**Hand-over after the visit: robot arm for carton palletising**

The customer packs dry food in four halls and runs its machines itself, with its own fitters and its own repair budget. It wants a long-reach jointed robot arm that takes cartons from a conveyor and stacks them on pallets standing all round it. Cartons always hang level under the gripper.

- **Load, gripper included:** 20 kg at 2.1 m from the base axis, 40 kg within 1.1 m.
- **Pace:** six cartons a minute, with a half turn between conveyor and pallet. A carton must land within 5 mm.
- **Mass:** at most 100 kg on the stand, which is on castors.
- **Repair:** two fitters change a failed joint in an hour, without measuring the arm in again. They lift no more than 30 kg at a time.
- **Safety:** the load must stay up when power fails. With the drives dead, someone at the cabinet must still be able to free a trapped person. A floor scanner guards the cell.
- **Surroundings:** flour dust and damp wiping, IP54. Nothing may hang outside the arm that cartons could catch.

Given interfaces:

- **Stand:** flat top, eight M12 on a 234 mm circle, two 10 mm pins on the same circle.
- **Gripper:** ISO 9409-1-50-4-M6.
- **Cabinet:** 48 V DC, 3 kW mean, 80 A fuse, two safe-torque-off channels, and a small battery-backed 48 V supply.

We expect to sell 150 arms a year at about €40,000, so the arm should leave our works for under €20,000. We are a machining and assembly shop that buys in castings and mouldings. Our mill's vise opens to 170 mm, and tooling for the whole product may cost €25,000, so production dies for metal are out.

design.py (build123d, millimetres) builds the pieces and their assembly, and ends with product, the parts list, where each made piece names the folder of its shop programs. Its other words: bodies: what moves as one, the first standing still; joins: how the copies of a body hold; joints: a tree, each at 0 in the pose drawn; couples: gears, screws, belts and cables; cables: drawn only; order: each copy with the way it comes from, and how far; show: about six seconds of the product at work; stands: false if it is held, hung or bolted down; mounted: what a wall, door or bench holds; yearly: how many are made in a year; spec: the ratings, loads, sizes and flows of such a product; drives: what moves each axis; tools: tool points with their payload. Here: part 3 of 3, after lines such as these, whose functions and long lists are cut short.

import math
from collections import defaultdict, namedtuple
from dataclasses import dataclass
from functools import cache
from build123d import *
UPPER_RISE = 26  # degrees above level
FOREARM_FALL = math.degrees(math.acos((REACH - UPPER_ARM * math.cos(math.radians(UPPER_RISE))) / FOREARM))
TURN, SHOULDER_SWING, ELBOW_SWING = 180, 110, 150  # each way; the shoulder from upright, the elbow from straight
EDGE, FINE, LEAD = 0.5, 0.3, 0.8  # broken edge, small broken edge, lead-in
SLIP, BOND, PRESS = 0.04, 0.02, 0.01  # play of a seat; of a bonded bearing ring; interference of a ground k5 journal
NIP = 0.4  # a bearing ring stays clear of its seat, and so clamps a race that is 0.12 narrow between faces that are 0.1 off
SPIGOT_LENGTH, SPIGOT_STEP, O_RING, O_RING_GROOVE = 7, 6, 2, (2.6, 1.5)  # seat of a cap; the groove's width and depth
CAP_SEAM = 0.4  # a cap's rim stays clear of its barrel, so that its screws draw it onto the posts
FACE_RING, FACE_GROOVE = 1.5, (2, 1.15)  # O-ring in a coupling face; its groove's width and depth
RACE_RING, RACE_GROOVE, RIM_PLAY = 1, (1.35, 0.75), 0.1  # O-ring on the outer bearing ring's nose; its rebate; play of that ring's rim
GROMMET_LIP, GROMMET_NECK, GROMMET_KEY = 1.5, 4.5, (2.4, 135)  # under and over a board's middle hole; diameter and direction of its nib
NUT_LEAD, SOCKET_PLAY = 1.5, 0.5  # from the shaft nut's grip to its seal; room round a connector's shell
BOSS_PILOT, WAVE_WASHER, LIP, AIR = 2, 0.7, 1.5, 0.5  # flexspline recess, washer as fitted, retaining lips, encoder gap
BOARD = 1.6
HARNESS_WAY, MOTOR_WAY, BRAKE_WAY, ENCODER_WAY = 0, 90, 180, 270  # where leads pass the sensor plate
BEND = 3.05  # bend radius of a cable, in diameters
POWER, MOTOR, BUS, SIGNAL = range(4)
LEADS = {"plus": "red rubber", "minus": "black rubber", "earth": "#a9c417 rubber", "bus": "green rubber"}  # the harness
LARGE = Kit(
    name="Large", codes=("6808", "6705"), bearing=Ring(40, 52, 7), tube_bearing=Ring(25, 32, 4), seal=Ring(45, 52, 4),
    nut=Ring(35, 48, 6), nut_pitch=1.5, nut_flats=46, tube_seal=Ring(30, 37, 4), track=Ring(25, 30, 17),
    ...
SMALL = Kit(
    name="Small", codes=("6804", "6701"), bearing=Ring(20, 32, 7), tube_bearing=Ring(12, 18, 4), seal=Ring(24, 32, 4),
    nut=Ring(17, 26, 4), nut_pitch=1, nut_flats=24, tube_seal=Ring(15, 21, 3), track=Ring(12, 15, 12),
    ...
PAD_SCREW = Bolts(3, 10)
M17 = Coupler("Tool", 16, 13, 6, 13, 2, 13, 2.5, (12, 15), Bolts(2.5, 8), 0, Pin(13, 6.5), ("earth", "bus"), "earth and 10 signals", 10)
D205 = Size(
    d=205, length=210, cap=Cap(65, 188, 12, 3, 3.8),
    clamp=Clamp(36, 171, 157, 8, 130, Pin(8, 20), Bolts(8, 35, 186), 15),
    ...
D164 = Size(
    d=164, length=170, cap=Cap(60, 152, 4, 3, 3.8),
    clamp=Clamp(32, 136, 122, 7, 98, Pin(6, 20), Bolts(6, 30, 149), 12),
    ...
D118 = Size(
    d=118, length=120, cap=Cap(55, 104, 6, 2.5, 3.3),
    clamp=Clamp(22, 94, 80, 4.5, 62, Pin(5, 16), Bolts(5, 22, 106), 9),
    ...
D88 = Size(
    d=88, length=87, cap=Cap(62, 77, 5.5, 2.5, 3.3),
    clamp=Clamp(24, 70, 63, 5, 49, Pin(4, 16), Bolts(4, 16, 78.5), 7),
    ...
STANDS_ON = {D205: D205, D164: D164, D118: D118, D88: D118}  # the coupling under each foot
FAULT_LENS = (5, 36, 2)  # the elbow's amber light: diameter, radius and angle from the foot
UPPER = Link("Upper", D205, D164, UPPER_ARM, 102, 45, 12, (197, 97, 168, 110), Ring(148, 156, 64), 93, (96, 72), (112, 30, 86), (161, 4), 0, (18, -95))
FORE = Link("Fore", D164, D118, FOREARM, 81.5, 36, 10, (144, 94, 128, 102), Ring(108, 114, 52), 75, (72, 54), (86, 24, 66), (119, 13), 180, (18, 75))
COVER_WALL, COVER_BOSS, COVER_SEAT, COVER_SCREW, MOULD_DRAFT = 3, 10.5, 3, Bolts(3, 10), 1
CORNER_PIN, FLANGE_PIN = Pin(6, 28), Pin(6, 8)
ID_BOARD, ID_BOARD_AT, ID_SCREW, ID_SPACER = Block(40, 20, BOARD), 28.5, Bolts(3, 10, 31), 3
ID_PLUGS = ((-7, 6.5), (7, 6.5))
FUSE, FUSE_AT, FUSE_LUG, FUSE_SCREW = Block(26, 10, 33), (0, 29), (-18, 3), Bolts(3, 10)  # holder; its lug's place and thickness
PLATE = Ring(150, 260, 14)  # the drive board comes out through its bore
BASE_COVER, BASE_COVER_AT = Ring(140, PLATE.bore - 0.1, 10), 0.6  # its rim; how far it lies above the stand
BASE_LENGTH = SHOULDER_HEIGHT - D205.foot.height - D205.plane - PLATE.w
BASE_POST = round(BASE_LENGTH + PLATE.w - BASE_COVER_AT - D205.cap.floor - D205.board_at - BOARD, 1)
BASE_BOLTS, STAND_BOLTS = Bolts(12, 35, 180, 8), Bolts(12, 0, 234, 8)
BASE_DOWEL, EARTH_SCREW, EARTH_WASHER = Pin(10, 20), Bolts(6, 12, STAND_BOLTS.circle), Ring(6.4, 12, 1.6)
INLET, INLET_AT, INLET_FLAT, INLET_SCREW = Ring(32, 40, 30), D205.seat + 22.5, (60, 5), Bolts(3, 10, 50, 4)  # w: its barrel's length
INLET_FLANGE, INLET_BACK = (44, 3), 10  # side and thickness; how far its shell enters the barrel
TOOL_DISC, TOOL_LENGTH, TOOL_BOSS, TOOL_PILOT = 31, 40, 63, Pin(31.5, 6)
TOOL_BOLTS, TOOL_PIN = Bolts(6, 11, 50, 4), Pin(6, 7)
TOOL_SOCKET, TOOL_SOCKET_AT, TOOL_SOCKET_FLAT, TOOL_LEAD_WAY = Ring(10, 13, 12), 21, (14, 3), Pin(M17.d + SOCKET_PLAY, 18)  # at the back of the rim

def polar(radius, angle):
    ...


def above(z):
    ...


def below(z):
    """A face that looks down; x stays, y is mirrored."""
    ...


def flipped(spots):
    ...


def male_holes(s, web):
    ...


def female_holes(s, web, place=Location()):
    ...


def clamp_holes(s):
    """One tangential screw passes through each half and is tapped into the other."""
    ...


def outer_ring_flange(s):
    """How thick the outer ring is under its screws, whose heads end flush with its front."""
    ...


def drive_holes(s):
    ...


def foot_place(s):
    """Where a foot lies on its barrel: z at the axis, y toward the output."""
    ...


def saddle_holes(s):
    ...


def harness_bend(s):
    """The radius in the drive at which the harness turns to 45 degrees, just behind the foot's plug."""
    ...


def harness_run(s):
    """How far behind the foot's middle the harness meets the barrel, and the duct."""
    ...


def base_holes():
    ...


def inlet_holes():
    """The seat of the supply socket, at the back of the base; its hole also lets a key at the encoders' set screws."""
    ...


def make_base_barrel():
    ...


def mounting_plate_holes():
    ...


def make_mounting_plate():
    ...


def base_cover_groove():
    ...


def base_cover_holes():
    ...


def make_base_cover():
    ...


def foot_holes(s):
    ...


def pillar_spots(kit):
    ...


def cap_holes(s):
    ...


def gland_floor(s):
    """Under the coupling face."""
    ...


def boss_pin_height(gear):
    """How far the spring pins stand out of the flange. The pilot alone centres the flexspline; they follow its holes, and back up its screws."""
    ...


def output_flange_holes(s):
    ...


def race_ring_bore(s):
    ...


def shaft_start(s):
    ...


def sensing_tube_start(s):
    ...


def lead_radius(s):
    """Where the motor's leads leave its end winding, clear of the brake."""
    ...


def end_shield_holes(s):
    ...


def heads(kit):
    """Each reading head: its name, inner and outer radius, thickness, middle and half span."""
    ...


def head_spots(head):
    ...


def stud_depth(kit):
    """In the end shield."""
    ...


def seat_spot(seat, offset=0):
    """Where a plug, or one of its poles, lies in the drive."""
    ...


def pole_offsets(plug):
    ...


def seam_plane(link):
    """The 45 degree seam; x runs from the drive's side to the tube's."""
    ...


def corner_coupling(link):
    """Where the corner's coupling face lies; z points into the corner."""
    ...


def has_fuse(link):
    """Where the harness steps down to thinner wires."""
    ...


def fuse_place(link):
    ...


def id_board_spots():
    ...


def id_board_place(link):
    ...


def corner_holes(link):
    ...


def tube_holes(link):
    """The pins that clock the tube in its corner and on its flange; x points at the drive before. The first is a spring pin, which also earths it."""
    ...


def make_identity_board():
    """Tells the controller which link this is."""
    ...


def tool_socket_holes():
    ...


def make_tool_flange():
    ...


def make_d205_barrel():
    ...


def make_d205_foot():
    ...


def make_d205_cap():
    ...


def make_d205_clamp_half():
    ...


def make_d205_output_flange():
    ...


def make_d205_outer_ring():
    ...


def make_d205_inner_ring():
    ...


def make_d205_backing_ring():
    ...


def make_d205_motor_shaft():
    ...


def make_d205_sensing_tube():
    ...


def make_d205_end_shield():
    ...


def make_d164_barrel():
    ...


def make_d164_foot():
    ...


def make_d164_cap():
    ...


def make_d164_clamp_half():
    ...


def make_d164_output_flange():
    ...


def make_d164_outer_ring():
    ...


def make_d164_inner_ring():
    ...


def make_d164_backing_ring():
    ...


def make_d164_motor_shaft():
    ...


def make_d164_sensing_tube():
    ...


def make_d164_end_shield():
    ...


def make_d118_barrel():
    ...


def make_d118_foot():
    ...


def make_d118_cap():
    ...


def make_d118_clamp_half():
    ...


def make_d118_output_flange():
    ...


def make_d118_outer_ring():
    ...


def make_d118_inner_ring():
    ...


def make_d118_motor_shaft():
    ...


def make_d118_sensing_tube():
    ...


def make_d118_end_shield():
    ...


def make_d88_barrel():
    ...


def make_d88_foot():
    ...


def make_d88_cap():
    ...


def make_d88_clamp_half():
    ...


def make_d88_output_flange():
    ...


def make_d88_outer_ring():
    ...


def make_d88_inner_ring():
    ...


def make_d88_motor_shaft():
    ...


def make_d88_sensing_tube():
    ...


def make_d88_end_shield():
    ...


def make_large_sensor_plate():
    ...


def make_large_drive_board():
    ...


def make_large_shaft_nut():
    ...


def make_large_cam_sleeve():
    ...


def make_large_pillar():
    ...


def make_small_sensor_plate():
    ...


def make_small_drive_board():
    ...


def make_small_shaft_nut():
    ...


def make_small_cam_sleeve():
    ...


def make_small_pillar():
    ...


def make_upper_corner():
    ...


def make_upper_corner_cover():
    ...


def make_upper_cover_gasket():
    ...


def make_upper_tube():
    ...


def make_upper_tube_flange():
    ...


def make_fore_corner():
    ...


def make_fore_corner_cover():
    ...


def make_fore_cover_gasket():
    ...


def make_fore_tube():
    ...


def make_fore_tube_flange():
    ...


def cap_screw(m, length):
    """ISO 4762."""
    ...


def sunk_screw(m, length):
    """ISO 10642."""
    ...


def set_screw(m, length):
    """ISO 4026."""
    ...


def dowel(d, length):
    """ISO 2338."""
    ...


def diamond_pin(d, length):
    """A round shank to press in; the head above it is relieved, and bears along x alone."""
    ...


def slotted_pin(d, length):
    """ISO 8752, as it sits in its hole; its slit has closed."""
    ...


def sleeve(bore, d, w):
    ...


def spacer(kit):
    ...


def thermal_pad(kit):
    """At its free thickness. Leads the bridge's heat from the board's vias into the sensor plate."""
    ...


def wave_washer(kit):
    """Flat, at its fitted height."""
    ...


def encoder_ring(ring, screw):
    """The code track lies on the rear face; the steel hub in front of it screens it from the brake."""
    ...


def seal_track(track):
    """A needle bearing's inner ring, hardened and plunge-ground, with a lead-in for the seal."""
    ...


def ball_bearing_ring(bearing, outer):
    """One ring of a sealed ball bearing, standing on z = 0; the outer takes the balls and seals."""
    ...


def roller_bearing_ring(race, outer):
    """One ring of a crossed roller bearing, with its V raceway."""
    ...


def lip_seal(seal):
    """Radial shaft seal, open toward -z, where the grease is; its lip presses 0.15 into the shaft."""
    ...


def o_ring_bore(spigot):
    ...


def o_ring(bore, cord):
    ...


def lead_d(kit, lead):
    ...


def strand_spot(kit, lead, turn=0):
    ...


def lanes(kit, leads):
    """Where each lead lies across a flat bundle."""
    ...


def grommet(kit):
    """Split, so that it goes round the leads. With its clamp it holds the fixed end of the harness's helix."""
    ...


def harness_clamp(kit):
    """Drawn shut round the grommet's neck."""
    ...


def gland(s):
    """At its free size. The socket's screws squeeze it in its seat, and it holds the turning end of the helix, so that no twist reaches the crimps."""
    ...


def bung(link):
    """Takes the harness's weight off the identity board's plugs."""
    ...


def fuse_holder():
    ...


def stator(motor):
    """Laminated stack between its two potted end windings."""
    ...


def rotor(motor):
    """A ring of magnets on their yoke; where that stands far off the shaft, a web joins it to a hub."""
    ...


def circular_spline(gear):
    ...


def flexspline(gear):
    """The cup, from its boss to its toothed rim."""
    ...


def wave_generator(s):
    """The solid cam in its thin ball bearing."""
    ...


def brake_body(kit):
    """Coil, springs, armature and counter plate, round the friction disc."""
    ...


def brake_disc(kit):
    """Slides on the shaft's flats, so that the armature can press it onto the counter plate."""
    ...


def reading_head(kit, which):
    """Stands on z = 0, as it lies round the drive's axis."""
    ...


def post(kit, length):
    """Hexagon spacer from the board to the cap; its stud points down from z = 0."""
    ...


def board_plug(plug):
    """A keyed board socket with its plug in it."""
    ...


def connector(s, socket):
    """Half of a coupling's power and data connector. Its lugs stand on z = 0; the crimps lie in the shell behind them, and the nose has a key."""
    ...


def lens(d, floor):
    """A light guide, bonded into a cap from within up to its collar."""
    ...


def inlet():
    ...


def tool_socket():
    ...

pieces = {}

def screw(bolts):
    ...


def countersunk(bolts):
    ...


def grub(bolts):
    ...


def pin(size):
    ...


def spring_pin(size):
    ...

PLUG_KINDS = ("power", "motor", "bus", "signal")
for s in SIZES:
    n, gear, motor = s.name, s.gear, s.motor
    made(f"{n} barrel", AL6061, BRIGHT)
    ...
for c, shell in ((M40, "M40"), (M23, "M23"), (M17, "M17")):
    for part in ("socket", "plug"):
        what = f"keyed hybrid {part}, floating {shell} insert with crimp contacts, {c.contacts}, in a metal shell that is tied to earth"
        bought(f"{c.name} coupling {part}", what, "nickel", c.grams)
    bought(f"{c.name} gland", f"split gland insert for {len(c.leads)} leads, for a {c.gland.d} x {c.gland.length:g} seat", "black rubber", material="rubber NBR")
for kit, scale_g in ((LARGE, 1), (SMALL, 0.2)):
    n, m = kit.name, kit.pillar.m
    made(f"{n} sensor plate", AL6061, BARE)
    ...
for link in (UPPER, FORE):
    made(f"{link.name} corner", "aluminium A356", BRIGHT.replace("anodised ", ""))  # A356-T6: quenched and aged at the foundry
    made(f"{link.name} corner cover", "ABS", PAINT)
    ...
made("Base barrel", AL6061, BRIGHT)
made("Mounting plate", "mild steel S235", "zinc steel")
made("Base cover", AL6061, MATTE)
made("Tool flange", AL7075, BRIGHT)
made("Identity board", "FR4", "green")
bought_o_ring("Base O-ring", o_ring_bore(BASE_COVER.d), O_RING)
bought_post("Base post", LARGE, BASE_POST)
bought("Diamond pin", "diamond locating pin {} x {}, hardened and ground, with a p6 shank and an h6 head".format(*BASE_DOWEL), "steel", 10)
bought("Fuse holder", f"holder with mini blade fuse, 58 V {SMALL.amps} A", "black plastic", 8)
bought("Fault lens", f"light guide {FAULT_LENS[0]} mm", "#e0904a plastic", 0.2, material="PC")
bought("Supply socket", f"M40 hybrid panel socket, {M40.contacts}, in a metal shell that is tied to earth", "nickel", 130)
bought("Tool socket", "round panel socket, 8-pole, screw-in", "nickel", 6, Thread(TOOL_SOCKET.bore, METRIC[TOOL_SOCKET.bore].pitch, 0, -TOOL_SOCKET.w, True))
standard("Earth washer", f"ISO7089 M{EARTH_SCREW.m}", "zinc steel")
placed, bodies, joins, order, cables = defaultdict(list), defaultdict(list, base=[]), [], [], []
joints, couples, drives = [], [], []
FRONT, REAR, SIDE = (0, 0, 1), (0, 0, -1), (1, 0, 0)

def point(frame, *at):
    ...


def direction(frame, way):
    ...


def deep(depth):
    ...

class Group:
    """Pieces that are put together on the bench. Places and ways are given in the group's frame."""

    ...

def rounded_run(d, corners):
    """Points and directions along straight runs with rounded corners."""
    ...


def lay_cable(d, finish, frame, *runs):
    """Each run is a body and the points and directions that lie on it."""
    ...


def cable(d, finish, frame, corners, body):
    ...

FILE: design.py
def twist_zone(s):
    """From the grommet to the gland, along the drive's axis."""
    return GROMMET_LIP - s.board_at, s.plane - gland_floor(s)


def winding(s, z):
    """How far the helix has turned at z, in degrees, and how fast; it eases in and out over half a pitch."""
    (start, end), rate, ease = twist_zone(s), 360 / s.kit.lay.pitch, s.kit.lay.pitch / 2
    rise, fall = min(z - start, ease), max(z - end + ease, 0)
    return rate * (z - start - rise + (rise ** 2 - fall ** 2) / (2 * ease)), rate * (rise - fall) / ease


def helix(s, lead):
    """A lead lies in a loose helix, which opens and closes as the joint turns."""
    (start, end), points = twist_zone(s), []
    count = math.ceil(5 * (end - start) / s.kit.lay.pitch)
    for z in (start + (end - start) * k / count for k in range(count + 1)):
        turn, rate = winding(s, z)
        x, y = strand_spot(s.kit, lead, turn)
        points.append((Vector(x, y, z), Vector(-y * math.radians(rate), x * math.radians(rate), 1).normalized()))
    return points


def about_axis(angle, corners):
    return [tuple(Vector(corner).rotate(Axis.Z, angle)) for corner in corners]


def over_board(s, seat, d, offset, start):
    """A lead's corners from where it rises past the board to a plug that faces the cap."""
    plug, top, (x, y) = s.kit.plugs[seat.kind], -s.board_at - BOARD, seat_spot(seat, offset)
    if plug.entry:
        face = seat.radius + math.copysign(plug.width / 2, math.hypot(*start) - seat.radius)
        return [(*start, top - plug.entry), (*seat_spot(seat._replace(radius=face), offset), top - plug.entry)]
    loop = top - max(plug.height, GROMMET_NECK) - BEND * d - 0.1
    return [(*start, loop), (x, y, loop), (x, y, top - plug.height)]


def into_plug(s, name, d, offset=0, level=None):
    """A lead's corners from a level in front of the sensor plate, through the notches, to its plug."""
    seat = s.kit.seats[name]
    if not seat.at_cap:
        spot, mouth = seat_spot(seat, offset), s.kit.plugs[seat.kind].height - s.board_at
        return [(*spot, level or mouth + 2 * d), (*spot, mouth)]
    width, inner = s.kit.board_notches[seat.angle]
    spot = seat_spot(seat._replace(radius=inner + d / 2 + 1, aside=max(seat.aside + offset, 5 - width / 2)))
    return [(*spot, level or -s.plate_at), *over_board(s, seat, d, offset, spot)]


def wire_drive(s, frame, housing, output, is_base):
    """The harness into the board and on through the sensing tube, and the leads of motor, thermistor, brake and encoders."""
    kit, plug, turns = s.kit, STANDS_ON[s].coupler, s.middle + harness_run(s)[1]
    for name, y in lanes(kit, sorted(LEADS, key=lambda name: kit.seats[f"{name} in"].aside)).items():
        d, colour, leaves = lead_d(kit, name), LEADS[name], -s.middle - plug.exit
        if is_base:
            run = [(s.d / 2 - INLET_FLAT[1] - INLET_BACK, y, -INLET_AT), *into_plug(s, f"{name} in", d, level=-INLET_AT)]
        else:
            run = [(s.foot.height - plug.plug_back, y, leaves), (harness_bend(s), y, leaves), (s.duct[2], y, -turns), (s.duct[2], y, -s.rim - d),
                   *into_plug(s, f"{name} in", d)]
        cable(d, colour, frame, run, housing)
        if name in s.coupler.leads:
            spot, coil = strand_spot(kit, name), helix(s, name)
            tail = rounded_run(d, [*over_board(s, kit.seats[f"{name} out"], d, 0, spot)[::-1], coil[0][0]])[:-1]
            crimp, half = (coil[-1][0] + Vector(0, 0, s.coupler.gland.length), Vector(FRONT)), len(coil) // 2
            lay_cable(d, colour, frame, (housing, tail + coil[:half]), (output, [*coil[half:], crimp]))
    _, phase, _, lead = kit.wires
    start, coils, shield = lead_radius(s), -s.stator_at - s.motor.length, -s.brake_at - 2
    for k, (colour, offset) in enumerate(zip(("brown rubber", "black rubber", "grey rubber"), pole_offsets(kit.plugs[MOTOR]))):
        y = (k - 1.5) * (phase + 0.2)
        cable(phase, colour, frame, about_axis(MOTOR_WAY, [(start, y, coils), (start, y, shield)]) + into_plug(s, "motor", phase, offset), housing)
    way, y, level = kit.seats["brake"].angle, 1.5 * phase, -s.brake_at - kit.brake.w * 0.7
    round_brake = [(*polar(kit.brake.d / 2 + phase / 2 + 6, angle), level + 4) for angle in range(MOTOR_WAY + 30, way, 25)]
    run = about_axis(MOTOR_WAY, [(start, y, coils), (start, y, level + 4 if round_brake else shield)])
    cable(lead, "white rubber", frame, run + round_brake + into_plug(s, "brake", lead, -lead, level + 4 if round_brake else None), housing)
    sources = [("brake", kit.brake.d / 2, lead, level, "blue rubber")]
    sources += [(f"{head[0]} encoder", head[2], 0, kit.head / 2 - s.plate_at, "grey rubber") for head in heads(kit)]
    for name, radius, offset, z, colour in sources:
        y = kit.seats[name].aside + offset
        run = about_axis(kit.seats[name].angle, [(math.sqrt(radius ** 2 - y ** 2), y, z)])
        cable(lead, colour, frame, run + into_plug(s, name, lead, offset, z), housing)


def fit_male_face(group, s, place, holder, body):
    """Dowels, socket and O-ring of a coupling face."""
    dowels, lugs = male_holes(s, math.inf)
    group.put(pin(s.clamp.dowel), [place * at for at in dowels.raised(s.dowel_height - s.clamp.dowel.length)], FRONT, body, (holder, "press"))
    group.put(f"{s.coupler.name} coupling socket", place * deep(s.kit.socket_depth), FRONT, body)
    group.put(screw(s.coupler.screw), [place * at for at in lugs.raised(s.coupler.lug)], FRONT, body)
    group.put(f"{s.name} coupling O-ring", place * deep(FACE_GROOVE[1] - FACE_RING / 2), FRONT, body)


def fit_plug(group, s, place):
    way, lugs = direction(place, REAR), female_holes(s, math.inf, place)[1]
    group.put(f"{s.coupler.name} coupling plug", lugs.face.location, way, travel=40)
    group.put(screw(s.coupler.screw), lugs.raised(s.coupler.lug), way, travel=40)


def rotor_group(name, s, frame, rotor_body, housing):
    group, bearing = Group(f"{name} rotor", frame, rotor_body, s.length), s.kit.bearing
    shaft = group.put(f"{s.name} motor shaft", deep(shaft_start(s)))
    magnets = group.put(f"{s.name} rotor", deep(s.stack_at - 1), REAR, join=(shaft, "glue"))
    outer_rings = []
    for depth, way in ((s.bearing_at, FRONT), (s.rear_bearing_at, REAR)):
        inner, outer = group.unit(f"{s.kit.name} motor bearing", deep(depth + bearing.w), way, (("inner", rotor_body), ("outer", housing)))
        joins.append([inner, shaft, "press"])
        outer_rings.append(outer)
    group.put(f"{s.kit.name} cam sleeve", deep(s.sleeve_at), join=(shaft, "press"))
    return group, magnets, outer_rings


def output_group(name, s, frame, face, housing, output):
    """Output flange with its bearing, flexspline and sensing tube; face is the coupling face in the drive's frame."""
    n, gear = s.name, s.gear
    ring = Group(f"{name} outer ring", frame, housing, 30)
    holder = ring.put(f"{n} outer ring", deep(EDGE))
    ring.put(f"{n} output seal", deep(EDGE + LIP), REAR, join=(holder, "press"))
    ring.put(f"{n} gear O-ring", deep(s.race_at - RACE_GROOVE[0] / 2), REAR)
    group = Group(f"{name} output", frame, output, s.length / 2)
    flange = group.put(f"{n} output flange", face)
    group.take(ring, REAR)
    group.unit(f"{n} output bearing", deep(s.race_at), REAR, (("inner", output), ("outer", housing)))
    *_, ring_screws, cup_screws, cup_pins = output_flange_holes(s)
    group.put(f"{n} inner ring", face * deep(s.plane + s.race_end), REAR)
    group.put(countersunk(s.inner_bolts), [face * at for at in ring_screws.raised(s.lock + NIP)], REAR)
    cup = group.put(f"{n} flexspline", face * deep(s.plane + s.boss_at), REAR)
    group.put(spring_pin(gear.boss_pin), [face * at for at in cup_pins.raised(boss_pin_height(gear) - gear.boss_pin.length)], REAR, join=(flange, "press"))
    if gear.backing:
        group.put(f"{n} backing ring", face * deep(s.plane + s.boss_at + gear.boss.w), REAR)
    group.put(screw(gear.boss_bolts), [face * at for at in cup_screws.raised(gear.boss.w + gear.backing)], REAR)
    sensing = Group(f"{name} sensing tube", frame, output, s.floor)
    tube = sensing.put(f"{n} sensing tube", deep(sensing_tube_start(s)), join=(flange, "press"))
    sensing.put(f"{s.kit.name} seal track", deep(s.track_end - s.kit.track.w), join=(tube, "glue"))
    group.take(sensing, REAR)
    return group, flange, cup


def sensor_group(name, s, frame, housing, output):
    """Its bearing slides onto the sensing tube and floats there, so that the plate comes off again."""
    kit, at = s.kit, deep(s.plate_at)
    group = Group(f"{name} sensor plate", frame, housing, 30)
    plate = group.put(f"{kit.name} sensor plate", at)
    _, outer = group.unit(f"{kit.name} tube bearing", at * deep(kit.tube_bearing.w), FRONT, (("inner", output), ("outer", housing)))
    joins.append([outer, plate, "glue"])
    for head, bolts in zip(heads(kit), kit.head_screws):
        group.put(f"{kit.name} {head[0]} encoder head", at)
        group.put(screw(bolts), [at * Pos(x, y, head[3]) for x, y in head_spots(head)])
    group.put(f"{kit.name} thermal pad", deep(s.board_at) * Pos(*polar(kit.pad.at, MOTOR_WAY)), REAR, join=(plate, "glue"))
    return group


def board_group(name, s, frame, housing):
    """The board's parts face the cap."""
    kit, group = s.kit, Group(f"{name} board", frame, housing, 30)
    board = group.put(f"{kit.name} drive board", below(-s.board_at).location)
    for kind, angle, radius, aside, at_cap in kit.seats.values():
        seat = below(-s.board_at - BOARD) if at_cap else above(-s.board_at)
        group.put(f"{kit.name} {PLUG_KINDS[kind]} plug", Rot(0, 0, angle) * Pos(radius, aside) * seat.location,
                  REAR if at_cap else FRONT, join=(board, "solder"))
    return group


def fit_board(group, name, s):
    kit, seat = s.kit, deep(s.board_at)
    group.put(f"{kit.name} spacer", [seat * Pos(*spot) for spot in pillar_spots(kit)], REAR)
    if kit.pad_screws:
        group.put("Small spacer", [seat * Pos(*spot) for spot in kit.pad_screws], REAR)
    group.take(board_group(name, s, group.frame, group.body), REAR)
    if kit.pad_screws:
        group.put(screw(PAD_SCREW), [below(-s.board_at - BOARD).location * Pos(*spot) for spot in flipped(kit.pad_screws)], REAR)


def fit_harness(group, s, face, flange, output):
    """Gland and socket from the front; then the leads are laid into their helix, and clamped in the board."""
    end = twist_zone(s)[1]
    group.put(f"{s.coupler.name} gland", Pos(0, 0, end) * Rot(0, 0, winding(s, end)[0]), FRONT, output, (flange, "press"))
    fit_male_face(group, s, face, flange, output)
    rubber = group.put(f"{s.kit.name} grommet", below(-s.board_at).location, REAR)
    group.put(f"{s.kit.name} harness clamp", below(-s.board_at - BOARD - FINE).location, REAR, join=(rubber, "clamp"))


def nut_group(name, s, frame, rotor_body):
    kit, group, at = s.kit, Group(f"{name} shaft nut", frame, rotor_body, 20), deep(s.cam_at - s.kit.nut.w)
    nut = group.put(f"{kit.name} shaft nut", at)
    group.put(f"{kit.name} tube seal", at * below(NUT_LEAD).location, join=(nut, "press"))
    return group


def post_places(s):
    return [below(-s.board_at - BOARD).location * Pos(*spot) for spot in pillar_spots(s.kit)]


def fit_foot_and_cap(group, name, s, barrel_copy):
    n, kit, rim = s.name, s.kit, deep(s.length + CAP_SEAM)
    inside = rim * deep(s.cap.length - s.cap.floor)
    group.put(f"{n} cap post", post_places(s), REAR)
    group.put(pin(s.foot.dowel), saddle_holes(s)[-1].raised(-s.foot.dowel.length / 2), SIDE, join=(barrel_copy, "press"))
    group.put(f"{n} foot", foot_place(s), SIDE)
    group.put(screw(s.foot.screw), [foot_place(s) * at for at in foot_holes(s)[2].places], SIDE)
    fit_plug(group, STANDS_ON[s], foot_place(s))
    group.put(f"{n} O-ring", deep(s.length + 2 + O_RING_GROOVE[0] / 2), REAR)
    lid = Group(f"{name} cap", group.frame, group.body, s.cap.length + 10)
    shell = lid.put(f"{n} cap", rim)
    lid.put(f"{kit.name} status lens", inside, join=(shell, "glue"))
    if s is D164:
        lid.put("Fault lens", inside * Pos(*polar(*FAULT_LENS[1:])), join=(shell, "glue"))
    group.take(lid, REAR)
    group.put(countersunk(kit.pillar), [rim * at for at in cap_holes(s)[0].places], REAR)


def fit_inlet(group):
    lugs = inlet_holes()[2]
    group.put("Supply socket", lugs.face.location, SIDE)
    group.put(screw(INLET_SCREW), lugs.raised(INLET_FLANGE[1]), SIDE)


def fit_base(group, barrel_copy):
    plate, (screws, dowels) = deep(BASE_LENGTH + PLATE.w), base_holes()
    group.put("Base post", post_places(D205), REAR)
    for piece, place in zip((pin(BASE_DOWEL), "Diamond pin"), dowels.raised(-BASE_DOWEL.length / 2)):  # the diamond's lands stand square to the line of both
        group.put(piece, place, REAR, join=(barrel_copy, "press"))
    group.put("Mounting plate", plate, REAR)
    group.put(countersunk(BASE_BOLTS), screws.raised(PLATE.w), REAR)
    lid, under = Group("base cover", group.frame, group.body, 20), plate * Pos(0, 0, BASE_COVER_AT)
    lid.put("Base cover", under)
    lid.put("Base O-ring", under * Pos(0, 0, base_cover_groove() + O_RING_GROOVE[0] / 2))
    group.take(lid, REAR)
    group.put(countersunk(LARGE.pillar), [under * at for at in base_cover_holes()[0].places], REAR)
    earth = plate * mounting_plate_holes()[-1].places[0]
    group.put("Earth washer", earth)
    group.put(screw(EARTH_SCREW), earth * Pos(0, 0, EARTH_WASHER.w))


def drive_module(name, s, frame, next_x, housing, output, axis, swing):
    """Builds one drive and its joint; gives its group and the frame of its output's coupling face."""
    n, kit, rotor_body, is_base = s.name, s.kit, f"{name} rotor", housing == "base"
    face = Plane(point(frame, 0, 0, s.plane), next_x, direction(frame, FRONT)).location
    group = Group(f"{name} drive", frame, housing, s.length + 20)
    shell = group.put("Base barrel" if is_base else f"{n} barrel", Location())
    group.put(f"{kit.name} shaft seal", below(-s.seal_at - kit.seal.w).location, join=(shell, "press"))
    coils = group.put(f"{n} stator", deep(s.stator_at), REAR, join=(shell, "glue"))
    rotor_parts, magnets, outer_rings = rotor_group(name, s, frame, rotor_body, housing)
    group.take(rotor_parts, REAR)
    group.put(f"{kit.name} wave washer", deep(s.brake_at - LIP), REAR)
    shield = group.put(f"{n} end shield", deep(s.seat), REAR)
    joins.extend([[outer_rings[0], shell, "press"], [outer_rings[1], shield, "glue"]])  # the compound sets under the wave washer's preload
    ring_holes, spline_holes, shield_holes = drive_holes(s)
    group.put(screw(s.shield_bolts), shield_holes.raised(kit.shield), REAR)
    group.put(f"{n} circular spline", deep(s.floor - s.gear.w))
    group.put(screw(s.gear.spline_bolts), spline_holes.raised(s.gear.w))
    cam = group.put(f"{n} wave generator", deep(s.cam_at), body=rotor_body)
    group.take(nut_group(name, s, frame, rotor_body), FRONT)
    output_parts, flange, cup = output_group(name, s, frame, frame.inverse() * face, housing, output)
    group.take(output_parts, FRONT)
    group.put(screw(s.outer_bolts), ring_holes.raised(NIP + outer_ring_flange(s)))
    group.unit(f"{n} brake", deep(s.brake_at), REAR, (("body", housing), ("disc", rotor_body)))
    _, pillars, brake_holes = end_shield_holes(s)
    group.put(screw(kit.brake_bolts), [deep(s.seat) * at for at in brake_holes.raised(kit.brake.w)], REAR)
    for part, ring, bolts, depth, body, play in (("motor", kit.motor_ring, kit.set_screws[0], s.motor_ring_at, rotor_body, SLIP),
                                                 ("output", kit.output_ring, kit.set_screws[1], s.output_ring_at, output, BOND)):
        group.put(f"{kit.name} {part} encoder ring", deep(depth), REAR, body)
        group.put(grub(bolts), deep(depth + ring.w / 2) * Plane.YZ.offset((ring.bore - play) / 2 + bolts.length).location, SIDE, body, travel=20)
    if is_base:
        fit_inlet(group)
    group.put(grub(kit.stud), [deep(s.seat) * at for at in pillars.raised(kit.stud.length - stud_depth(kit))], REAR)
    group.put(f"{kit.name} pillar", [deep(s.seat) * at for at in pillars.places], REAR)
    group.take(sensor_group(name, s, frame, housing, output), REAR)
    fit_board(group, name, s)
    fit_harness(group, s, frame.inverse() * face, flange, output)
    fit_base(group, shell) if is_base else fit_foot_and_cap(group, name, s, shell)
    wire_drive(s, frame, housing, output, is_base)
    at = list(frame.position)
    joints.append({"name": name, "type": "hinge", "on": housing, "moves": output, "at": at, "axis": axis, "range": [round(v, 1) for v in swing]})
    joints.append({"name": rotor_body, "type": "hinge", "on": housing, "moves": rotor_body, "at": list(point(frame, 0, 0, -s.stack_at)), "axis": axis})
    couples.append({"follows": rotor_body, "drive": name, "ratio": -s.gear.ratio, "between": [cam, cup], "unit": True})
    drives.append({"joint": name, "by": [coils, magnets], **dict(zip(("rated", "peak", "speed"), s.rating)), "brake": True})
    return group, face

def link_module(link, face, next_y, body):
    """Builds a link on a coupling face; gives its group and the frame of the face at its far end."""
    n, s = link.name, link.after
    frame = face * corner_coupling(link).inverse()
    along = Vector(direction(frame, SIDE))
    end = Plane(point(frame, link.end, 0, 0), Vector(next_y).cross(along), along).location
    far = Group(f"{n} tube flange", end, body, 70)
    flange = far.put(f"{n} tube flange", Location())
    fit_male_face(far, s, Location(), flange, body)
    group, (*_, pin_hole, cover_holes) = Group(f"{n} link", frame, body, 80), corner_holes(link)
    casting = group.put(f"{n} corner", Location())
    tube_place, pipe = Plane((link.tube.w, 0, 0), (0, 0, 1), (1, 0, 0)).location, Group(f"{n} tube", frame, body, 30)
    tube_copy = pipe.put(f"{n} tube", tube_place, join=(casting, "glue"))
    pipe.put(f"{n} harness bung", tube_place, (-1, 0, 0), join=(tube_copy, "glue"))
    group.take(pipe, SIDE)
    earthing = group.put(spring_pin(CORNER_PIN), pin_hole.raised(-CORNER_PIN.length), join=(casting, "press"))  # its bore is then filled with epoxy
    joins.append([earthing, tube_copy, "press"])
    group.take(far, SIDE)
    joins.append([flange, tube_copy, "glue"])
    hole = tube_place * tube_holes(link)[1].places[0]
    group.put(pin(FLANGE_PIN), hole * deep(FLANGE_PIN.length + FINE), direction(hole, FRONT), join=(flange, "press"))
    fit_plug(group, link.before, corner_coupling(link))
    card, at = Group(f"{n} identity board", frame, body, 20), id_board_place(link)
    board = card.put("Identity board", at)
    card.put("Small bus plug", [at * Pos(x, y, BOARD) * Rot(0, 0, 90) for x, y in ID_PLUGS], REAR, join=(board, "solder"))
    group.put("Small spacer", [at * Pos(x, y, -ID_SPACER) for x, y in id_board_spots()], REAR, travel=30)
    group.take(card, REAR, 30)
    group.put(screw(ID_SCREW), [at * Pos(x, y, BOARD) for x, y in id_board_spots()], REAR, travel=30)
    if has_fuse(link):
        group.put("Fuse holder", fuse_place(link), REAR, travel=30)
        group.put(screw(FUSE_SCREW), fuse_place(link) * Pos(FUSE_LUG[0], 0, FUSE_LUG[1]), REAR, travel=30)
    outward = tuple(seam_plane(link).z_dir)
    group.put(f"{n} cover gasket", seam_plane(link).location, outward, join=(casting, "glue"))
    group.put(f"{n} corner cover", seam_plane(link).location, outward)
    group.put(screw(COVER_SCREW), cover_holes.raised(COVER_SEAT), outward)
    wire_link(link, frame, body)
    return group, end


def wire_link(link, frame, body):
    """The harness from the corner's plug to the far socket; the bus runs through the identity board."""
    before, after, mouth = link.before, link.after, link.tube.w - 10
    plug, socket = link.plane - before.coupler.plug_back, link.end - after.coupler.back
    into, out_of = sorted(tuple(point(id_board_place(link), x, y, BOARD + SMALL.plugs[BUS].height)) for x, y in ID_PLUGS)
    for name, colour in LEADS.items():
        (thick, near), (d, far) = ((lead_d(kit, name), lanes(kit, list(LEADS))[name]) for kit in (before.kit, after.kit))
        if name == "bus":
            loop = min(plug, into[2]) - BEND * d - 0.1
            cable(d, colour, frame, [(0, near, plug), (0, near, loop), (*into[:2], loop), into], body)
            start = [out_of, (*out_of[:2], 0), (mouth, far, 0)]
        elif name == "plus" and has_fuse(link):
            inlet, outlet = point(fuse_place(link), 0, -FUSE.width / 2, FUSE.height - 4), point(fuse_place(link), FUSE.length / 3, 0, FUSE.height)
            cable(thick, colour, frame, [(0, near, plug), (0, near, inlet.Z), tuple(inlet)], body)
            start = [tuple(outlet), (outlet.X, outlet.Y, 0), (mouth, far, 0)]
        else:
            start = [(0, near, plug), (0, far, 0)]
        cable(d, colour, frame, [*start, (socket, far, 0)], body)


def tool_module(face):
    group, seat = Group("tool flange", face, "tool", 40), tool_socket_holes()[2].face.location
    group.put("Tool flange", Location())
    group.put("Tool socket", seat, direction(seat, FRONT))
    fit_plug(group, D88, Location())
    d, back = lead_d(SMALL, "bus"), point(seat, 0, 0, -TOOL_SOCKET.w)
    level = M17.plug_back + BEND * d + 0.1
    cable(d, LEADS["bus"], face, [(0, 0, M17.plug_back), (0, 0, level), (back.X, back.Y, level)], "tool")
    return group


def clamp_on(group, module, s, face, split_way, sense=1, swung=False):
    """Sets a module on a coupling face and draws the two clamp halves round both cone flanges.

    Where a foot stands in the way, the first half comes in from the far side and is swung round."""
    axis, body = Vector(direction(face, FRONT)), module.body
    group.take(module, tuple(axis))
    ring = Plane(face.position, split_way, axis * sense).location
    halves = [(half, direction(half, (0, -1, 0))) for half in (ring, ring * Rot(0, 0, 180))]
    for half, way in halves:
        group.put(f"{s.name} clamp half", half, way, body, travel=s.d * 0.6)
    if swung:
        group.steps[-2].update({"from": halves[1][1], "turn": {"at": list(face.position), "axis": list(axis), "angle": 180}})
    for half, way in halves:
        group.put(screw(s.clamp.screw), half * clamp_holes(s)[0].places[0], way, body, travel=s.d / 2)


def on_foot(s, face):
    return face * foot_place(s).inverse()


X, Y, Z = Vector(1, 0, 0), Vector(0, 1, 0), Vector(0, 0, 1)
UPPER_WAY, FORE_WAY = X.rotate(Axis.Y, -UPPER_RISE), X.rotate(Axis.Y, FOREARM_FALL)
UPRIGHT, STRAIGHT = 90 - UPPER_RISE, UPPER_RISE + FOREARM_FALL
arm, hand = Group("arm", Location(), "base", 40), Group("tool drive with flange", Location(), "wrist", 40)

base_frame = Plane((0, 0, PLATE.w + BASE_LENGTH), Y, Z).location
base_drive, base_face = drive_module("base", D205, base_frame, -X, "base", "shoulder", [0, 0, 1], (-TURN, TURN))
shoulder_drive, shoulder_face = drive_module("shoulder", D205, on_foot(D205, base_face), UPPER_WAY, "shoulder", "upper arm", [0, -1, 0],
                                             (UPRIGHT - SHOULDER_SWING, UPRIGHT + SHOULDER_SWING))
upper_link, upper_face = link_module(UPPER, shoulder_face, Y, "upper arm")
elbow_drive, elbow_face = drive_module("elbow", D164, on_foot(D164, upper_face), FORE_WAY, "upper arm", "forearm", [0, -1, 0],
                                       (STRAIGHT - ELBOW_SWING, STRAIGHT + ELBOW_SWING))
fore_link, fore_face = link_module(FORE, elbow_face, -Y, "forearm")
wrist_drive, wrist_face = drive_module("wrist", D118, on_foot(D118, fore_face), -X, "forearm", "wrist", [0, -1, 0], (-TURN, TURN))
tool_drive, tool_face = drive_module("tool", D88, on_foot(D88, wrist_face), X, "wrist", "tool", [0, 0, 1], (-TURN, TURN))

hand.take(tool_drive, FRONT)
clamp_on(hand, tool_module(tool_face), D88, tool_face, X.rotate(Axis.Z, 145), -1, swung=True)
arm.take(base_drive, FRONT)
clamp_on(arm, shoulder_drive, D205, base_face, X)
clamp_on(arm, upper_link, D205, shoulder_face, X.rotate(Axis.Y, 40), -1)
clamp_on(arm, elbow_drive, D164, upper_face, -Y.rotate(Axis((0, 0, 0), UPPER_WAY), 65), -1)
clamp_on(arm, fore_link, D164, elbow_face, FORE_WAY.cross(Y))
clamp_on(arm, wrist_drive, D118, fore_face, FORE_WAY.cross(Y), -1)
clamp_on(arm, hand, D118, wrist_face, X)


def copies(piece, shape):
    return [place * shape for place in placed[piece]]


if __name__ == "__main__":
    assembly = Compound(children=[
        *copies("Mounting plate", make_mounting_plate()),  # Mounting plate
        *copies("Base barrel", make_base_barrel()),  # Base barrel
        *copies("Base cover", make_base_cover()),  # Base cover
        *copies("D205 barrel", make_d205_barrel()),  # D205 barrel
        *copies("D205 foot", make_d205_foot()),  # D205 foot
        *copies("D205 cap", make_d205_cap()),  # D205 cap
        *copies("D205 clamp half", make_d205_clamp_half()),  # D205 clamp half
        *copies("D205 output flange", make_d205_output_flange()),  # D205 output flange
        *copies("D205 outer ring", make_d205_outer_ring()),  # D205 outer ring
        *copies("D205 inner ring", make_d205_inner_ring()),  # D205 inner ring
        *copies("D205 backing ring", make_d205_backing_ring()),  # D205 backing ring
        *copies("D205 motor shaft", make_d205_motor_shaft()),  # D205 motor shaft
        *copies("D205 sensing tube", make_d205_sensing_tube()),  # D205 sensing tube
        *copies("D205 end shield", make_d205_end_shield()),  # D205 end shield
        *copies("D164 barrel", make_d164_barrel()),  # D164 barrel
        *copies("D164 foot", make_d164_foot()),  # D164 foot
        *copies("D164 cap", make_d164_cap()),  # D164 cap
        *copies("D164 clamp half", make_d164_clamp_half()),  # D164 clamp half
        *copies("D164 output flange", make_d164_output_flange()),  # D164 output flange
        *copies("D164 outer ring", make_d164_outer_ring()),  # D164 outer ring
        *copies("D164 inner ring", make_d164_inner_ring()),  # D164 inner ring
        *copies("D164 backing ring", make_d164_backing_ring()),  # D164 backing ring
        *copies("D164 motor shaft", make_d164_motor_shaft()),  # D164 motor shaft
        *copies("D164 sensing tube", make_d164_sensing_tube()),  # D164 sensing tube
        *copies("D164 end shield", make_d164_end_shield()),  # D164 end shield
        *copies("D118 barrel", make_d118_barrel()),  # D118 barrel
        *copies("D118 foot", make_d118_foot()),  # D118 foot
        *copies("D118 cap", make_d118_cap()),  # D118 cap
        *copies("D118 clamp half", make_d118_clamp_half()),  # D118 clamp half
        *copies("D118 output flange", make_d118_output_flange()),  # D118 output flange
        *copies("D118 outer ring", make_d118_outer_ring()),  # D118 outer ring
        *copies("D118 inner ring", make_d118_inner_ring()),  # D118 inner ring
        *copies("D118 motor shaft", make_d118_motor_shaft()),  # D118 motor shaft
        *copies("D118 sensing tube", make_d118_sensing_tube()),  # D118 sensing tube
        *copies("D118 end shield", make_d118_end_shield()),  # D118 end shield
        *copies("D88 barrel", make_d88_barrel()),  # D88 barrel
        *copies("D88 foot", make_d88_foot()),  # D88 foot
        *copies("D88 cap", make_d88_cap()),  # D88 cap
        *copies("D88 clamp half", make_d88_clamp_half()),  # D88 clamp half
        *copies("D88 output flange", make_d88_output_flange()),  # D88 output flange
        *copies("D88 outer ring", make_d88_outer_ring()),  # D88 outer ring
        *copies("D88 inner ring", make_d88_inner_ring()),  # D88 inner ring
        *copies("D88 motor shaft", make_d88_motor_shaft()),  # D88 motor shaft
        *copies("D88 sensing tube", make_d88_sensing_tube()),  # D88 sensing tube
        *copies("D88 end shield", make_d88_end_shield()),  # D88 end shield
        *copies("Large sensor plate", make_large_sensor_plate()),  # Large sensor plate
        *copies("Large drive board", make_large_drive_board()),  # Large drive board
        *copies("Large shaft nut", make_large_shaft_nut()),  # Large shaft nut
        *copies("Large cam sleeve", make_large_cam_sleeve()),  # Large cam sleeve
        *copies("Large pillar", make_large_pillar()),  # Large pillar
        *copies("Small sensor plate", make_small_sensor_plate()),  # Small sensor plate
        *copies("Small drive board", make_small_drive_board()),  # Small drive board
        *copies("Small shaft nut", make_small_shaft_nut()),  # Small shaft nut
        *copies("Small cam sleeve", make_small_cam_sleeve()),  # Small cam sleeve
        *copies("Small pillar", make_small_pillar()),  # Small pillar
        *copies("Upper corner", make_upper_corner()),  # Upper corner
        *copies("Upper corner cover", make_upper_corner_cover()),  # Upper corner cover
        *copies("Upper cover gasket", make_upper_cover_gasket()),  # Upper cover gasket
        *copies("Upper tube", make_upper_tube()),  # Upper tube
        *copies("Upper tube flange", make_upper_tube_flange()),  # Upper tube flange
        *copies("Fore corner", make_fore_corner()),  # Fore corner
        *copies("Fore corner cover", make_fore_corner_cover()),  # Fore corner cover
        *copies("Fore cover gasket", make_fore_cover_gasket()),  # Fore cover gasket
        *copies("Fore tube", make_fore_tube()),  # Fore tube
        *copies("Fore tube flange", make_fore_tube_flange()),  # Fore tube flange
        *copies("Identity board", make_identity_board()),  # Identity board
        *copies("Tool flange", make_tool_flange()),  # Tool flange
        *copies("D205 stator", stator(D205.motor)),  # D205 stator
        *copies("D205 rotor", rotor(D205.motor)),  # D205 rotor
        *copies("D205 circular spline", circular_spline(D205.gear)),  # D205 circular spline
        *copies("D205 flexspline", flexspline(D205.gear)),  # D205 flexspline
        *copies("D205 wave generator", wave_generator(D205)),  # D205 wave generator
        *copies("D205 output bearing inner", roller_bearing_ring(D205.race, False)),  # D205 output bearing inner
        *copies("D205 output bearing outer", roller_bearing_ring(D205.race, True)),  # D205 output bearing outer
        *copies("D205 output seal", lip_seal(D205.seal)),  # D205 output seal
        *copies("D205 brake body", brake_body(D205.kit)),  # D205 brake body
        *copies("D205 brake disc", brake_disc(D205.kit)),  # D205 brake disc
        *copies("D205 O-ring", o_ring(o_ring_bore(D205.spigot), O_RING)),  # D205 O-ring
        *copies("D205 coupling O-ring", o_ring(D205.clamp.neck, FACE_RING)),  # D205 coupling O-ring
        *copies("D205 gear O-ring", o_ring(race_ring_bore(D205), RACE_RING)),  # D205 gear O-ring
        *copies("D205 cap post", post(D205.kit, D205.post)),  # D205 cap post
        *copies("D164 stator", stator(D164.motor)),  # D164 stator
        *copies("D164 rotor", rotor(D164.motor)),  # D164 rotor
        *copies("D164 circular spline", circular_spline(D164.gear)),  # D164 circular spline
        *copies("D164 flexspline", flexspline(D164.gear)),  # D164 flexspline
        *copies("D164 wave generator", wave_generator(D164)),  # D164 wave generator
        *copies("D164 output bearing inner", roller_bearing_ring(D164.race, False)),  # D164 output bearing inner
        *copies("D164 output bearing outer", roller_bearing_ring(D164.race, True)),  # D164 output bearing outer
        *copies("D164 output seal", lip_seal(D164.seal)),  # D164 output seal
        *copies("D164 brake body", brake_body(D164.kit)),  # D164 brake body
        *copies("D164 brake disc", brake_disc(D164.kit)),  # D164 brake disc
        *copies("D164 O-ring", o_ring(o_ring_bore(D164.spigot), O_RING)),  # D164 O-ring
        *copies("D164 coupling O-ring", o_ring(D164.clamp.neck, FACE_RING)),  # D164 coupling O-ring
        *copies("D164 gear O-ring", o_ring(race_ring_bore(D164), RACE_RING)),  # D164 gear O-ring
        *copies("D164 cap post", post(D164.kit, D164.post)),  # D164 cap post
        *copies("D118 stator", stator(D118.motor)),  # D118 stator
        *copies("D118 rotor", rotor(D118.motor)),  # D118 rotor
        *copies("D118 circular spline", circular_spline(D118.gear)),  # D118 circular spline
        *copies("D118 flexspline", flexspline(D118.gear)),  # D118 flexspline
        *copies("D118 wave generator", wave_generator(D118)),  # D118 wave generator
        *copies("D118 output bearing inner", roller_bearing_ring(D118.race, False)),  # D118 output bearing inner
        *copies("D118 output bearing outer", roller_bearing_ring(D118.race, True)),  # D118 output bearing outer
        *copies("D118 output seal", lip_seal(D118.seal)),  # D118 output seal
        *copies("D118 brake body", brake_body(D118.kit)),  # D118 brake body
        *copies("D118 brake disc", brake_disc(D118.kit)),  # D118 brake disc
        *copies("D118 O-ring", o_ring(o_ring_bore(D118.spigot), O_RING)),  # D118 O-ring
        *copies("D118 coupling O-ring", o_ring(D118.clamp.neck, FACE_RING)),  # D118 coupling O-ring
        *copies("D118 gear O-ring", o_ring(race_ring_bore(D118), RACE_RING)),  # D118 gear O-ring
        *copies("D118 cap post", post(D118.kit, D118.post)),  # D118 cap post
        *copies("D88 stator", stator(D88.motor)),  # D88 stator
        *copies("D88 rotor", rotor(D88.motor)),  # D88 rotor
        *copies("D88 circular spline", circular_spline(D88.gear)),  # D88 circular spline
        *copies("D88 flexspline", flexspline(D88.gear)),  # D88 flexspline
        *copies("D88 wave generator", wave_generator(D88)),  # D88 wave generator
        *copies("D88 output bearing inner", roller_bearing_ring(D88.race, False)),  # D88 output bearing inner
        *copies("D88 output bearing outer", roller_bearing_ring(D88.race, True)),  # D88 output bearing outer
        *copies("D88 output seal", lip_seal(D88.seal)),  # D88 output seal
        *copies("D88 brake body", brake_body(D88.kit)),  # D88 brake body
        *copies("D88 brake disc", brake_disc(D88.kit)),  # D88 brake disc
        *copies("D88 O-ring", o_ring(o_ring_bore(D88.spigot), O_RING)),  # D88 O-ring
        *copies("D88 coupling O-ring", o_ring(D88.clamp.neck, FACE_RING)),  # D88 coupling O-ring
        *copies("D88 gear O-ring", o_ring(race_ring_bore(D88), RACE_RING)),  # D88 gear O-ring
        *copies("D88 cap post", post(D88.kit, D88.post)),  # D88 cap post
        *copies("Large motor bearing inner", ball_bearing_ring(LARGE.bearing, False)),  # Large motor bearing inner
        *copies("Large motor bearing outer", ball_bearing_ring(LARGE.bearing, True)),  # Large motor bearing outer
        *copies("Large tube bearing inner", ball_bearing_ring(LARGE.tube_bearing, False)),  # Large tube bearing inner
        *copies("Large tube bearing outer", ball_bearing_ring(LARGE.tube_bearing, True)),  # Large tube bearing outer
        *copies("Large shaft seal", lip_seal(LARGE.seal)),  # Large shaft seal
        *copies("Large tube seal", lip_seal(LARGE.tube_seal)),  # Large tube seal
        *copies("Large seal track", seal_track(LARGE.track)),  # Large seal track
        *copies("Large grommet", grommet(LARGE)),  # Large grommet
        *copies("Large harness clamp", harness_clamp(LARGE)),  # Large harness clamp
        *copies("Large gland", gland(D205)),  # Large gland
        *copies("Large wave washer", wave_washer(LARGE)),  # Large wave washer
        *copies("Large motor encoder ring", encoder_ring(LARGE.motor_ring, LARGE.set_screws[0])),  # Large motor encoder ring
        *copies("Large output encoder ring", encoder_ring(LARGE.output_ring, LARGE.set_screws[1])),  # Large output encoder ring
        *copies("Large motor encoder head", reading_head(LARGE, 0)),  # Large motor encoder head
        *copies("Large output encoder head", reading_head(LARGE, 1)),  # Large output encoder head
        *copies("Large spacer", spacer(LARGE)),  # Large spacer
        *copies("Large thermal pad", thermal_pad(LARGE)),  # Large thermal pad
        *copies("Large coupling socket", connector(D205, True)),  # Large coupling socket
        *copies("Large coupling plug", connector(D205, False)),  # Large coupling plug
        *copies("Large status lens", lens(LARGE.lens, D205.cap.floor)),  # Large status lens
        *copies("Large power plug", board_plug(LARGE.plugs[POWER])),  # Large power plug
        *copies("Large motor plug", board_plug(LARGE.plugs[MOTOR])),  # Large motor plug
        *copies("Large bus plug", board_plug(LARGE.plugs[BUS])),  # Large bus plug
        *copies("Large signal plug", board_plug(LARGE.plugs[SIGNAL])),  # Large signal plug
        *copies("Small motor bearing inner", ball_bearing_ring(SMALL.bearing, False)),  # Small motor bearing inner
        *copies("Small motor bearing outer", ball_bearing_ring(SMALL.bearing, True)),  # Small motor bearing outer
        *copies("Small tube bearing inner", ball_bearing_ring(SMALL.tube_bearing, False)),  # Small tube bearing inner
        *copies("Small tube bearing outer", ball_bearing_ring(SMALL.tube_bearing, True)),  # Small tube bearing outer
        *copies("Small shaft seal", lip_seal(SMALL.seal)),  # Small shaft seal
        *copies("Small tube seal", lip_seal(SMALL.tube_seal)),  # Small tube seal
        *copies("Small seal track", seal_track(SMALL.track)),  # Small seal track
        *copies("Small grommet", grommet(SMALL)),  # Small grommet
        *copies("Small harness clamp", harness_clamp(SMALL)),  # Small harness clamp
        *copies("Small gland", gland(D118)),  # Small gland
        *copies("Small wave washer", wave_washer(SMALL)),  # Small wave washer
        *copies("Small motor encoder ring", encoder_ring(SMALL.motor_ring, SMALL.set_screws[0])),  # Small motor encoder ring
        *copies("Small output encoder ring", encoder_ring(SMALL.output_ring, SMALL.set_screws[1])),  # Small output encoder ring
        *copies("Small motor encoder head", reading_head(SMALL, 0)),  # Small motor encoder head
        *copies("Small output encoder head", reading_head(SMALL, 1)),  # Small output encoder head
        *copies("Small spacer", spacer(SMALL)),  # Small spacer
        *copies("Small thermal pad", thermal_pad(SMALL)),  # Small thermal pad
        *copies("Small coupling socket", connector(D118, True)),  # Small coupling socket
        *copies("Small coupling plug", connector(D118, False)),  # Small coupling plug
        *copies("Small status lens", lens(SMALL.lens, D88.cap.floor)),  # Small status lens
        *copies("Small power plug", board_plug(SMALL.plugs[POWER])),  # Small power plug
        *copies("Small motor plug", board_plug(SMALL.plugs[MOTOR])),  # Small motor plug
        *copies("Small bus plug", board_plug(SMALL.plugs[BUS])),  # Small bus plug
        *copies("Small signal plug", board_plug(SMALL.plugs[SIGNAL])),  # Small signal plug
        *copies("Base O-ring", o_ring(o_ring_bore(BASE_COVER.d), O_RING)),  # Base O-ring
        *copies("Base post", post(LARGE, BASE_POST)),  # Base post
        *copies("Upper harness bung", bung(UPPER)),  # Upper harness bung
        *copies("Fore harness bung", bung(FORE)),  # Fore harness bung
        *copies("Fuse holder", fuse_holder()),  # Fuse holder
        *copies("Fault lens", lens(FAULT_LENS[0], D164.cap.floor)),  # Fault lens
        *copies("Supply socket", inlet()),  # Supply socket
        *copies("Tool coupling socket", connector(D88, True)),  # Tool coupling socket
        *copies("Tool coupling plug", connector(D88, False)),  # Tool coupling plug
        *copies("Tool gland", gland(D88)),  # Tool gland
        *copies("Tool socket", tool_socket()),  # Tool socket
        *copies("Earth washer", sleeve(*EARTH_WASHER)),  # Earth washer
        *copies("Screw M2x6", cap_screw(2, 6)),  # Screw M2x6
        *copies("Screw M2x10", cap_screw(2, 10)),  # Screw M2x10
        *copies("Screw M2.5x8", cap_screw(2.5, 8)),  # Screw M2.5x8
        *copies("Screw M2.5x12", cap_screw(2.5, 12)),  # Screw M2.5x12
        *copies("Screw M2.5x16", cap_screw(2.5, 16)),  # Screw M2.5x16
        *copies("Screw M3x8", cap_screw(3, 8)),  # Screw M3x8
        *copies("Screw M3x10", cap_screw(3, 10)),  # Screw M3x10
        *copies("Screw M3x12", cap_screw(3, 12)),  # Screw M3x12
        *copies("Screw M4x12", cap_screw(4, 12)),  # Screw M4x12
        *copies("Screw M4x16", cap_screw(4, 16)),  # Screw M4x16
        *copies("Screw M4x18", cap_screw(4, 18)),  # Screw M4x18
        *copies("Screw M4x25", cap_screw(4, 25)),  # Screw M4x25
        *copies("Screw M4x30", cap_screw(4, 30)),  # Screw M4x30
        *copies("Screw M5x12", cap_screw(5, 12)),  # Screw M5x12
        *copies("Screw M5x16", cap_screw(5, 16)),  # Screw M5x16
        *copies("Screw M5x22", cap_screw(5, 22)),  # Screw M5x22
        *copies("Screw M5x35", cap_screw(5, 35)),  # Screw M5x35
        *copies("Screw M6x12", cap_screw(6, 12)),  # Screw M6x12
        *copies("Screw M6x16", cap_screw(6, 16)),  # Screw M6x16
        *copies("Screw M6x30", cap_screw(6, 30)),  # Screw M6x30
        *copies("Screw M8x35", cap_screw(8, 35)),  # Screw M8x35
        *copies("Screw M8x45", cap_screw(8, 45)),  # Screw M8x45
        *copies("Screw M8x50", cap_screw(8, 50)),  # Screw M8x50
        *copies("Screw M10x25", cap_screw(10, 25)),  # Screw M10x25
        *copies("Screw M14x30", cap_screw(14, 30)),  # Screw M14x30
        *copies("Countersunk screw M3x10", sunk_screw(3, 10)),  # Countersunk screw M3x10
        *copies("Countersunk screw M3x12", sunk_screw(3, 12)),  # Countersunk screw M3x12
        *copies("Countersunk screw M4x12", sunk_screw(4, 12)),  # Countersunk screw M4x12
        *copies("Countersunk screw M4x16", sunk_screw(4, 16)),  # Countersunk screw M4x16
        *copies("Countersunk screw M5x20", sunk_screw(5, 20)),  # Countersunk screw M5x20
        *copies("Countersunk screw M12x35", sunk_screw(12, 35)),  # Countersunk screw M12x35
        *copies("Set screw M2x5", set_screw(2, 5)),  # Set screw M2x5
        *copies("Set screw M2x8", set_screw(2, 8)),  # Set screw M2x8
        *copies("Set screw M2.5x8", set_screw(2.5, 8)),  # Set screw M2.5x8
        *copies("Set screw M2.5x12", set_screw(2.5, 12)),  # Set screw M2.5x12
        *copies("Set screw M3x10", set_screw(3, 10)),  # Set screw M3x10
        *copies("Set screw M4x16", set_screw(4, 16)),  # Set screw M4x16
        *copies("Dowel 4x8", dowel(4, 8)),  # Dowel 4x8
        *copies("Dowel 4x16", dowel(4, 16)),  # Dowel 4x16
        *copies("Dowel 5x16", dowel(5, 16)),  # Dowel 5x16
        *copies("Dowel 6x8", dowel(6, 8)),  # Dowel 6x8
        *copies("Dowel 6x12", dowel(6, 12)),  # Dowel 6x12
        *copies("Dowel 6x20", dowel(6, 20)),  # Dowel 6x20
        *copies("Dowel 8x16", dowel(8, 16)),  # Dowel 8x16
        *copies("Dowel 8x20", dowel(8, 20)),  # Dowel 8x20
        *copies("Dowel 10x18", dowel(10, 18)),  # Dowel 10x18
        *copies("Dowel 10x20", dowel(10, 20)),  # Dowel 10x20
        *copies("Diamond pin", diamond_pin(*BASE_DOWEL)),  # Diamond pin
        *copies("Spring pin 3x10", slotted_pin(3, 10)),  # Spring pin 3x10
        *copies("Spring pin 4x10", slotted_pin(4, 10)),  # Spring pin 4x10
        *copies("Spring pin 6x16", slotted_pin(6, 16)),  # Spring pin 6x16
        *copies("Spring pin 6x28", slotted_pin(6, 28)),  # Spring pin 6x28
        *copies("Spring pin 8x20", slotted_pin(8, 20)),  # Spring pin 8x20
    ])

product = {
    "name": "Long-reach modular robot arm",
    "yearly": 150,
    "pieces": pieces,
    "bodies": dict(bodies),
    "joins": joins,
    "joints": joints,
    "couples": couples,
    "drives": drives,
    "tools": [{"on": "Tool flange-1", "at": list(point(tool_face, 0, 0, TOOL_LENGTH)), "payload_kg": 20}],  # 40 kg within 1.1 m
    # Rails, all from the control cabinet through the supply socket, and on from board to board:
    #   48 V, red and black wires: each board's three-phase bridge (the motor's three leads) and, through a diode, its control rail.
    #     The motors take 36 A (base, shoulder), 22, 10 and 5.4 A as rated, and 52, 35, 18 and 10 A at their peaks. The large boards and
    #     their power plugs are laid out for 120 A: the base's passes on the 74 A of the four drives beyond it. Wires and couplings carry 80 A,
    #     which is the cabinet's fuse; its controller plans each move within that and 3 kW in the mean, and it has the braking resistor.
    #     A 30 A fuse in the fore corner guards the thin wires to the wrist, whose two drives take 28 A at their peaks.
    #   48 V backup, limited to 1 A, in the green bus lead: from the cabinet's battery-backed supply, past contactor and both fuses, through a second
    #     diode to each control rail. It is switched on when a board loses drive power, and carries five boards' logic and one brake, 0.6 A.
    #   The control rail feeds the brake (blue lead), behind a 1 A fuse, and the 12 V and 3.3 V that each board makes:
    #     gate drivers; controller, encoder heads (grey leads) and thermistor (white lead). The diodes keep the backup off the bridges.
    #   24 V, limited to 0.6 A, in the bus lead: the links' identity boards and the tool socket.
    #   Earth, yellow-green, as thick as the 48 V wire: from the supply socket through every joint and link to the tool flange. Each connector's shell
    #     bonds the flange, foot or corner that it is screwed to; each board's plated holes bond plate, pillars, end shield, barrel and stator.
    #   The bus lead also carries real-time Ethernet and two safe-torque-off channels. The cabinet's stop button opens both, and either
    #     cuts the gate drivers. Channel A opens the brake's upper switch; the controller opens the lower one as the drivers go dead, and tests both.
    #     To free an axis without drive power, a hold-to-run button on the cabinet feeds channel A alone, and the backup lifts that brake.
    #   The harness is of loose, fine-stranded cores and twisted pairs without a jacket, none thicker than 1.8 mm. It lies in a helix of three to four
    #     turns in each greased sensing tube, clamped by the grommet at one end and the gland at the other. Leads of several cores are drawn as one
    "cables": cables,
    "order": order + arm.steps,
    "show": [
        {"move": {"base": -35, "shoulder": 8, "elbow": -38, "wrist": 30}, "seconds": 1.4},
        {"move": {"shoulder": 45, "elbow": -62, "wrist": 17, "tool": -60}, "seconds": 1.3},
        {"move": {"base": 150, "tool": 125}, "seconds": 2.2},
        {"move": {"shoulder": 10, "elbow": -30, "wrist": 20}, "seconds": 1.2},
        {"move": {"base": 0, "shoulder": 0, "elbow": 0, "wrist": 0, "tool": 0}, "seconds": 2},
    ],
    "stands": False,
    "mounted": ["Mounting plate-1"],
    "spec": {
        "grams": 78600,
        "volts": 48,
        "watts": 3000,
        "loads": [{"on": "Tool flange-1", "newtons": 196, "way": [0, 0, -1]}],
        "mates": [["Tool flange-1", f"PCD {TOOL_BOLTS.circle}"], ["Mounting plate-1", f"PCD {STAND_BOLTS.circle}"]],
    },
}
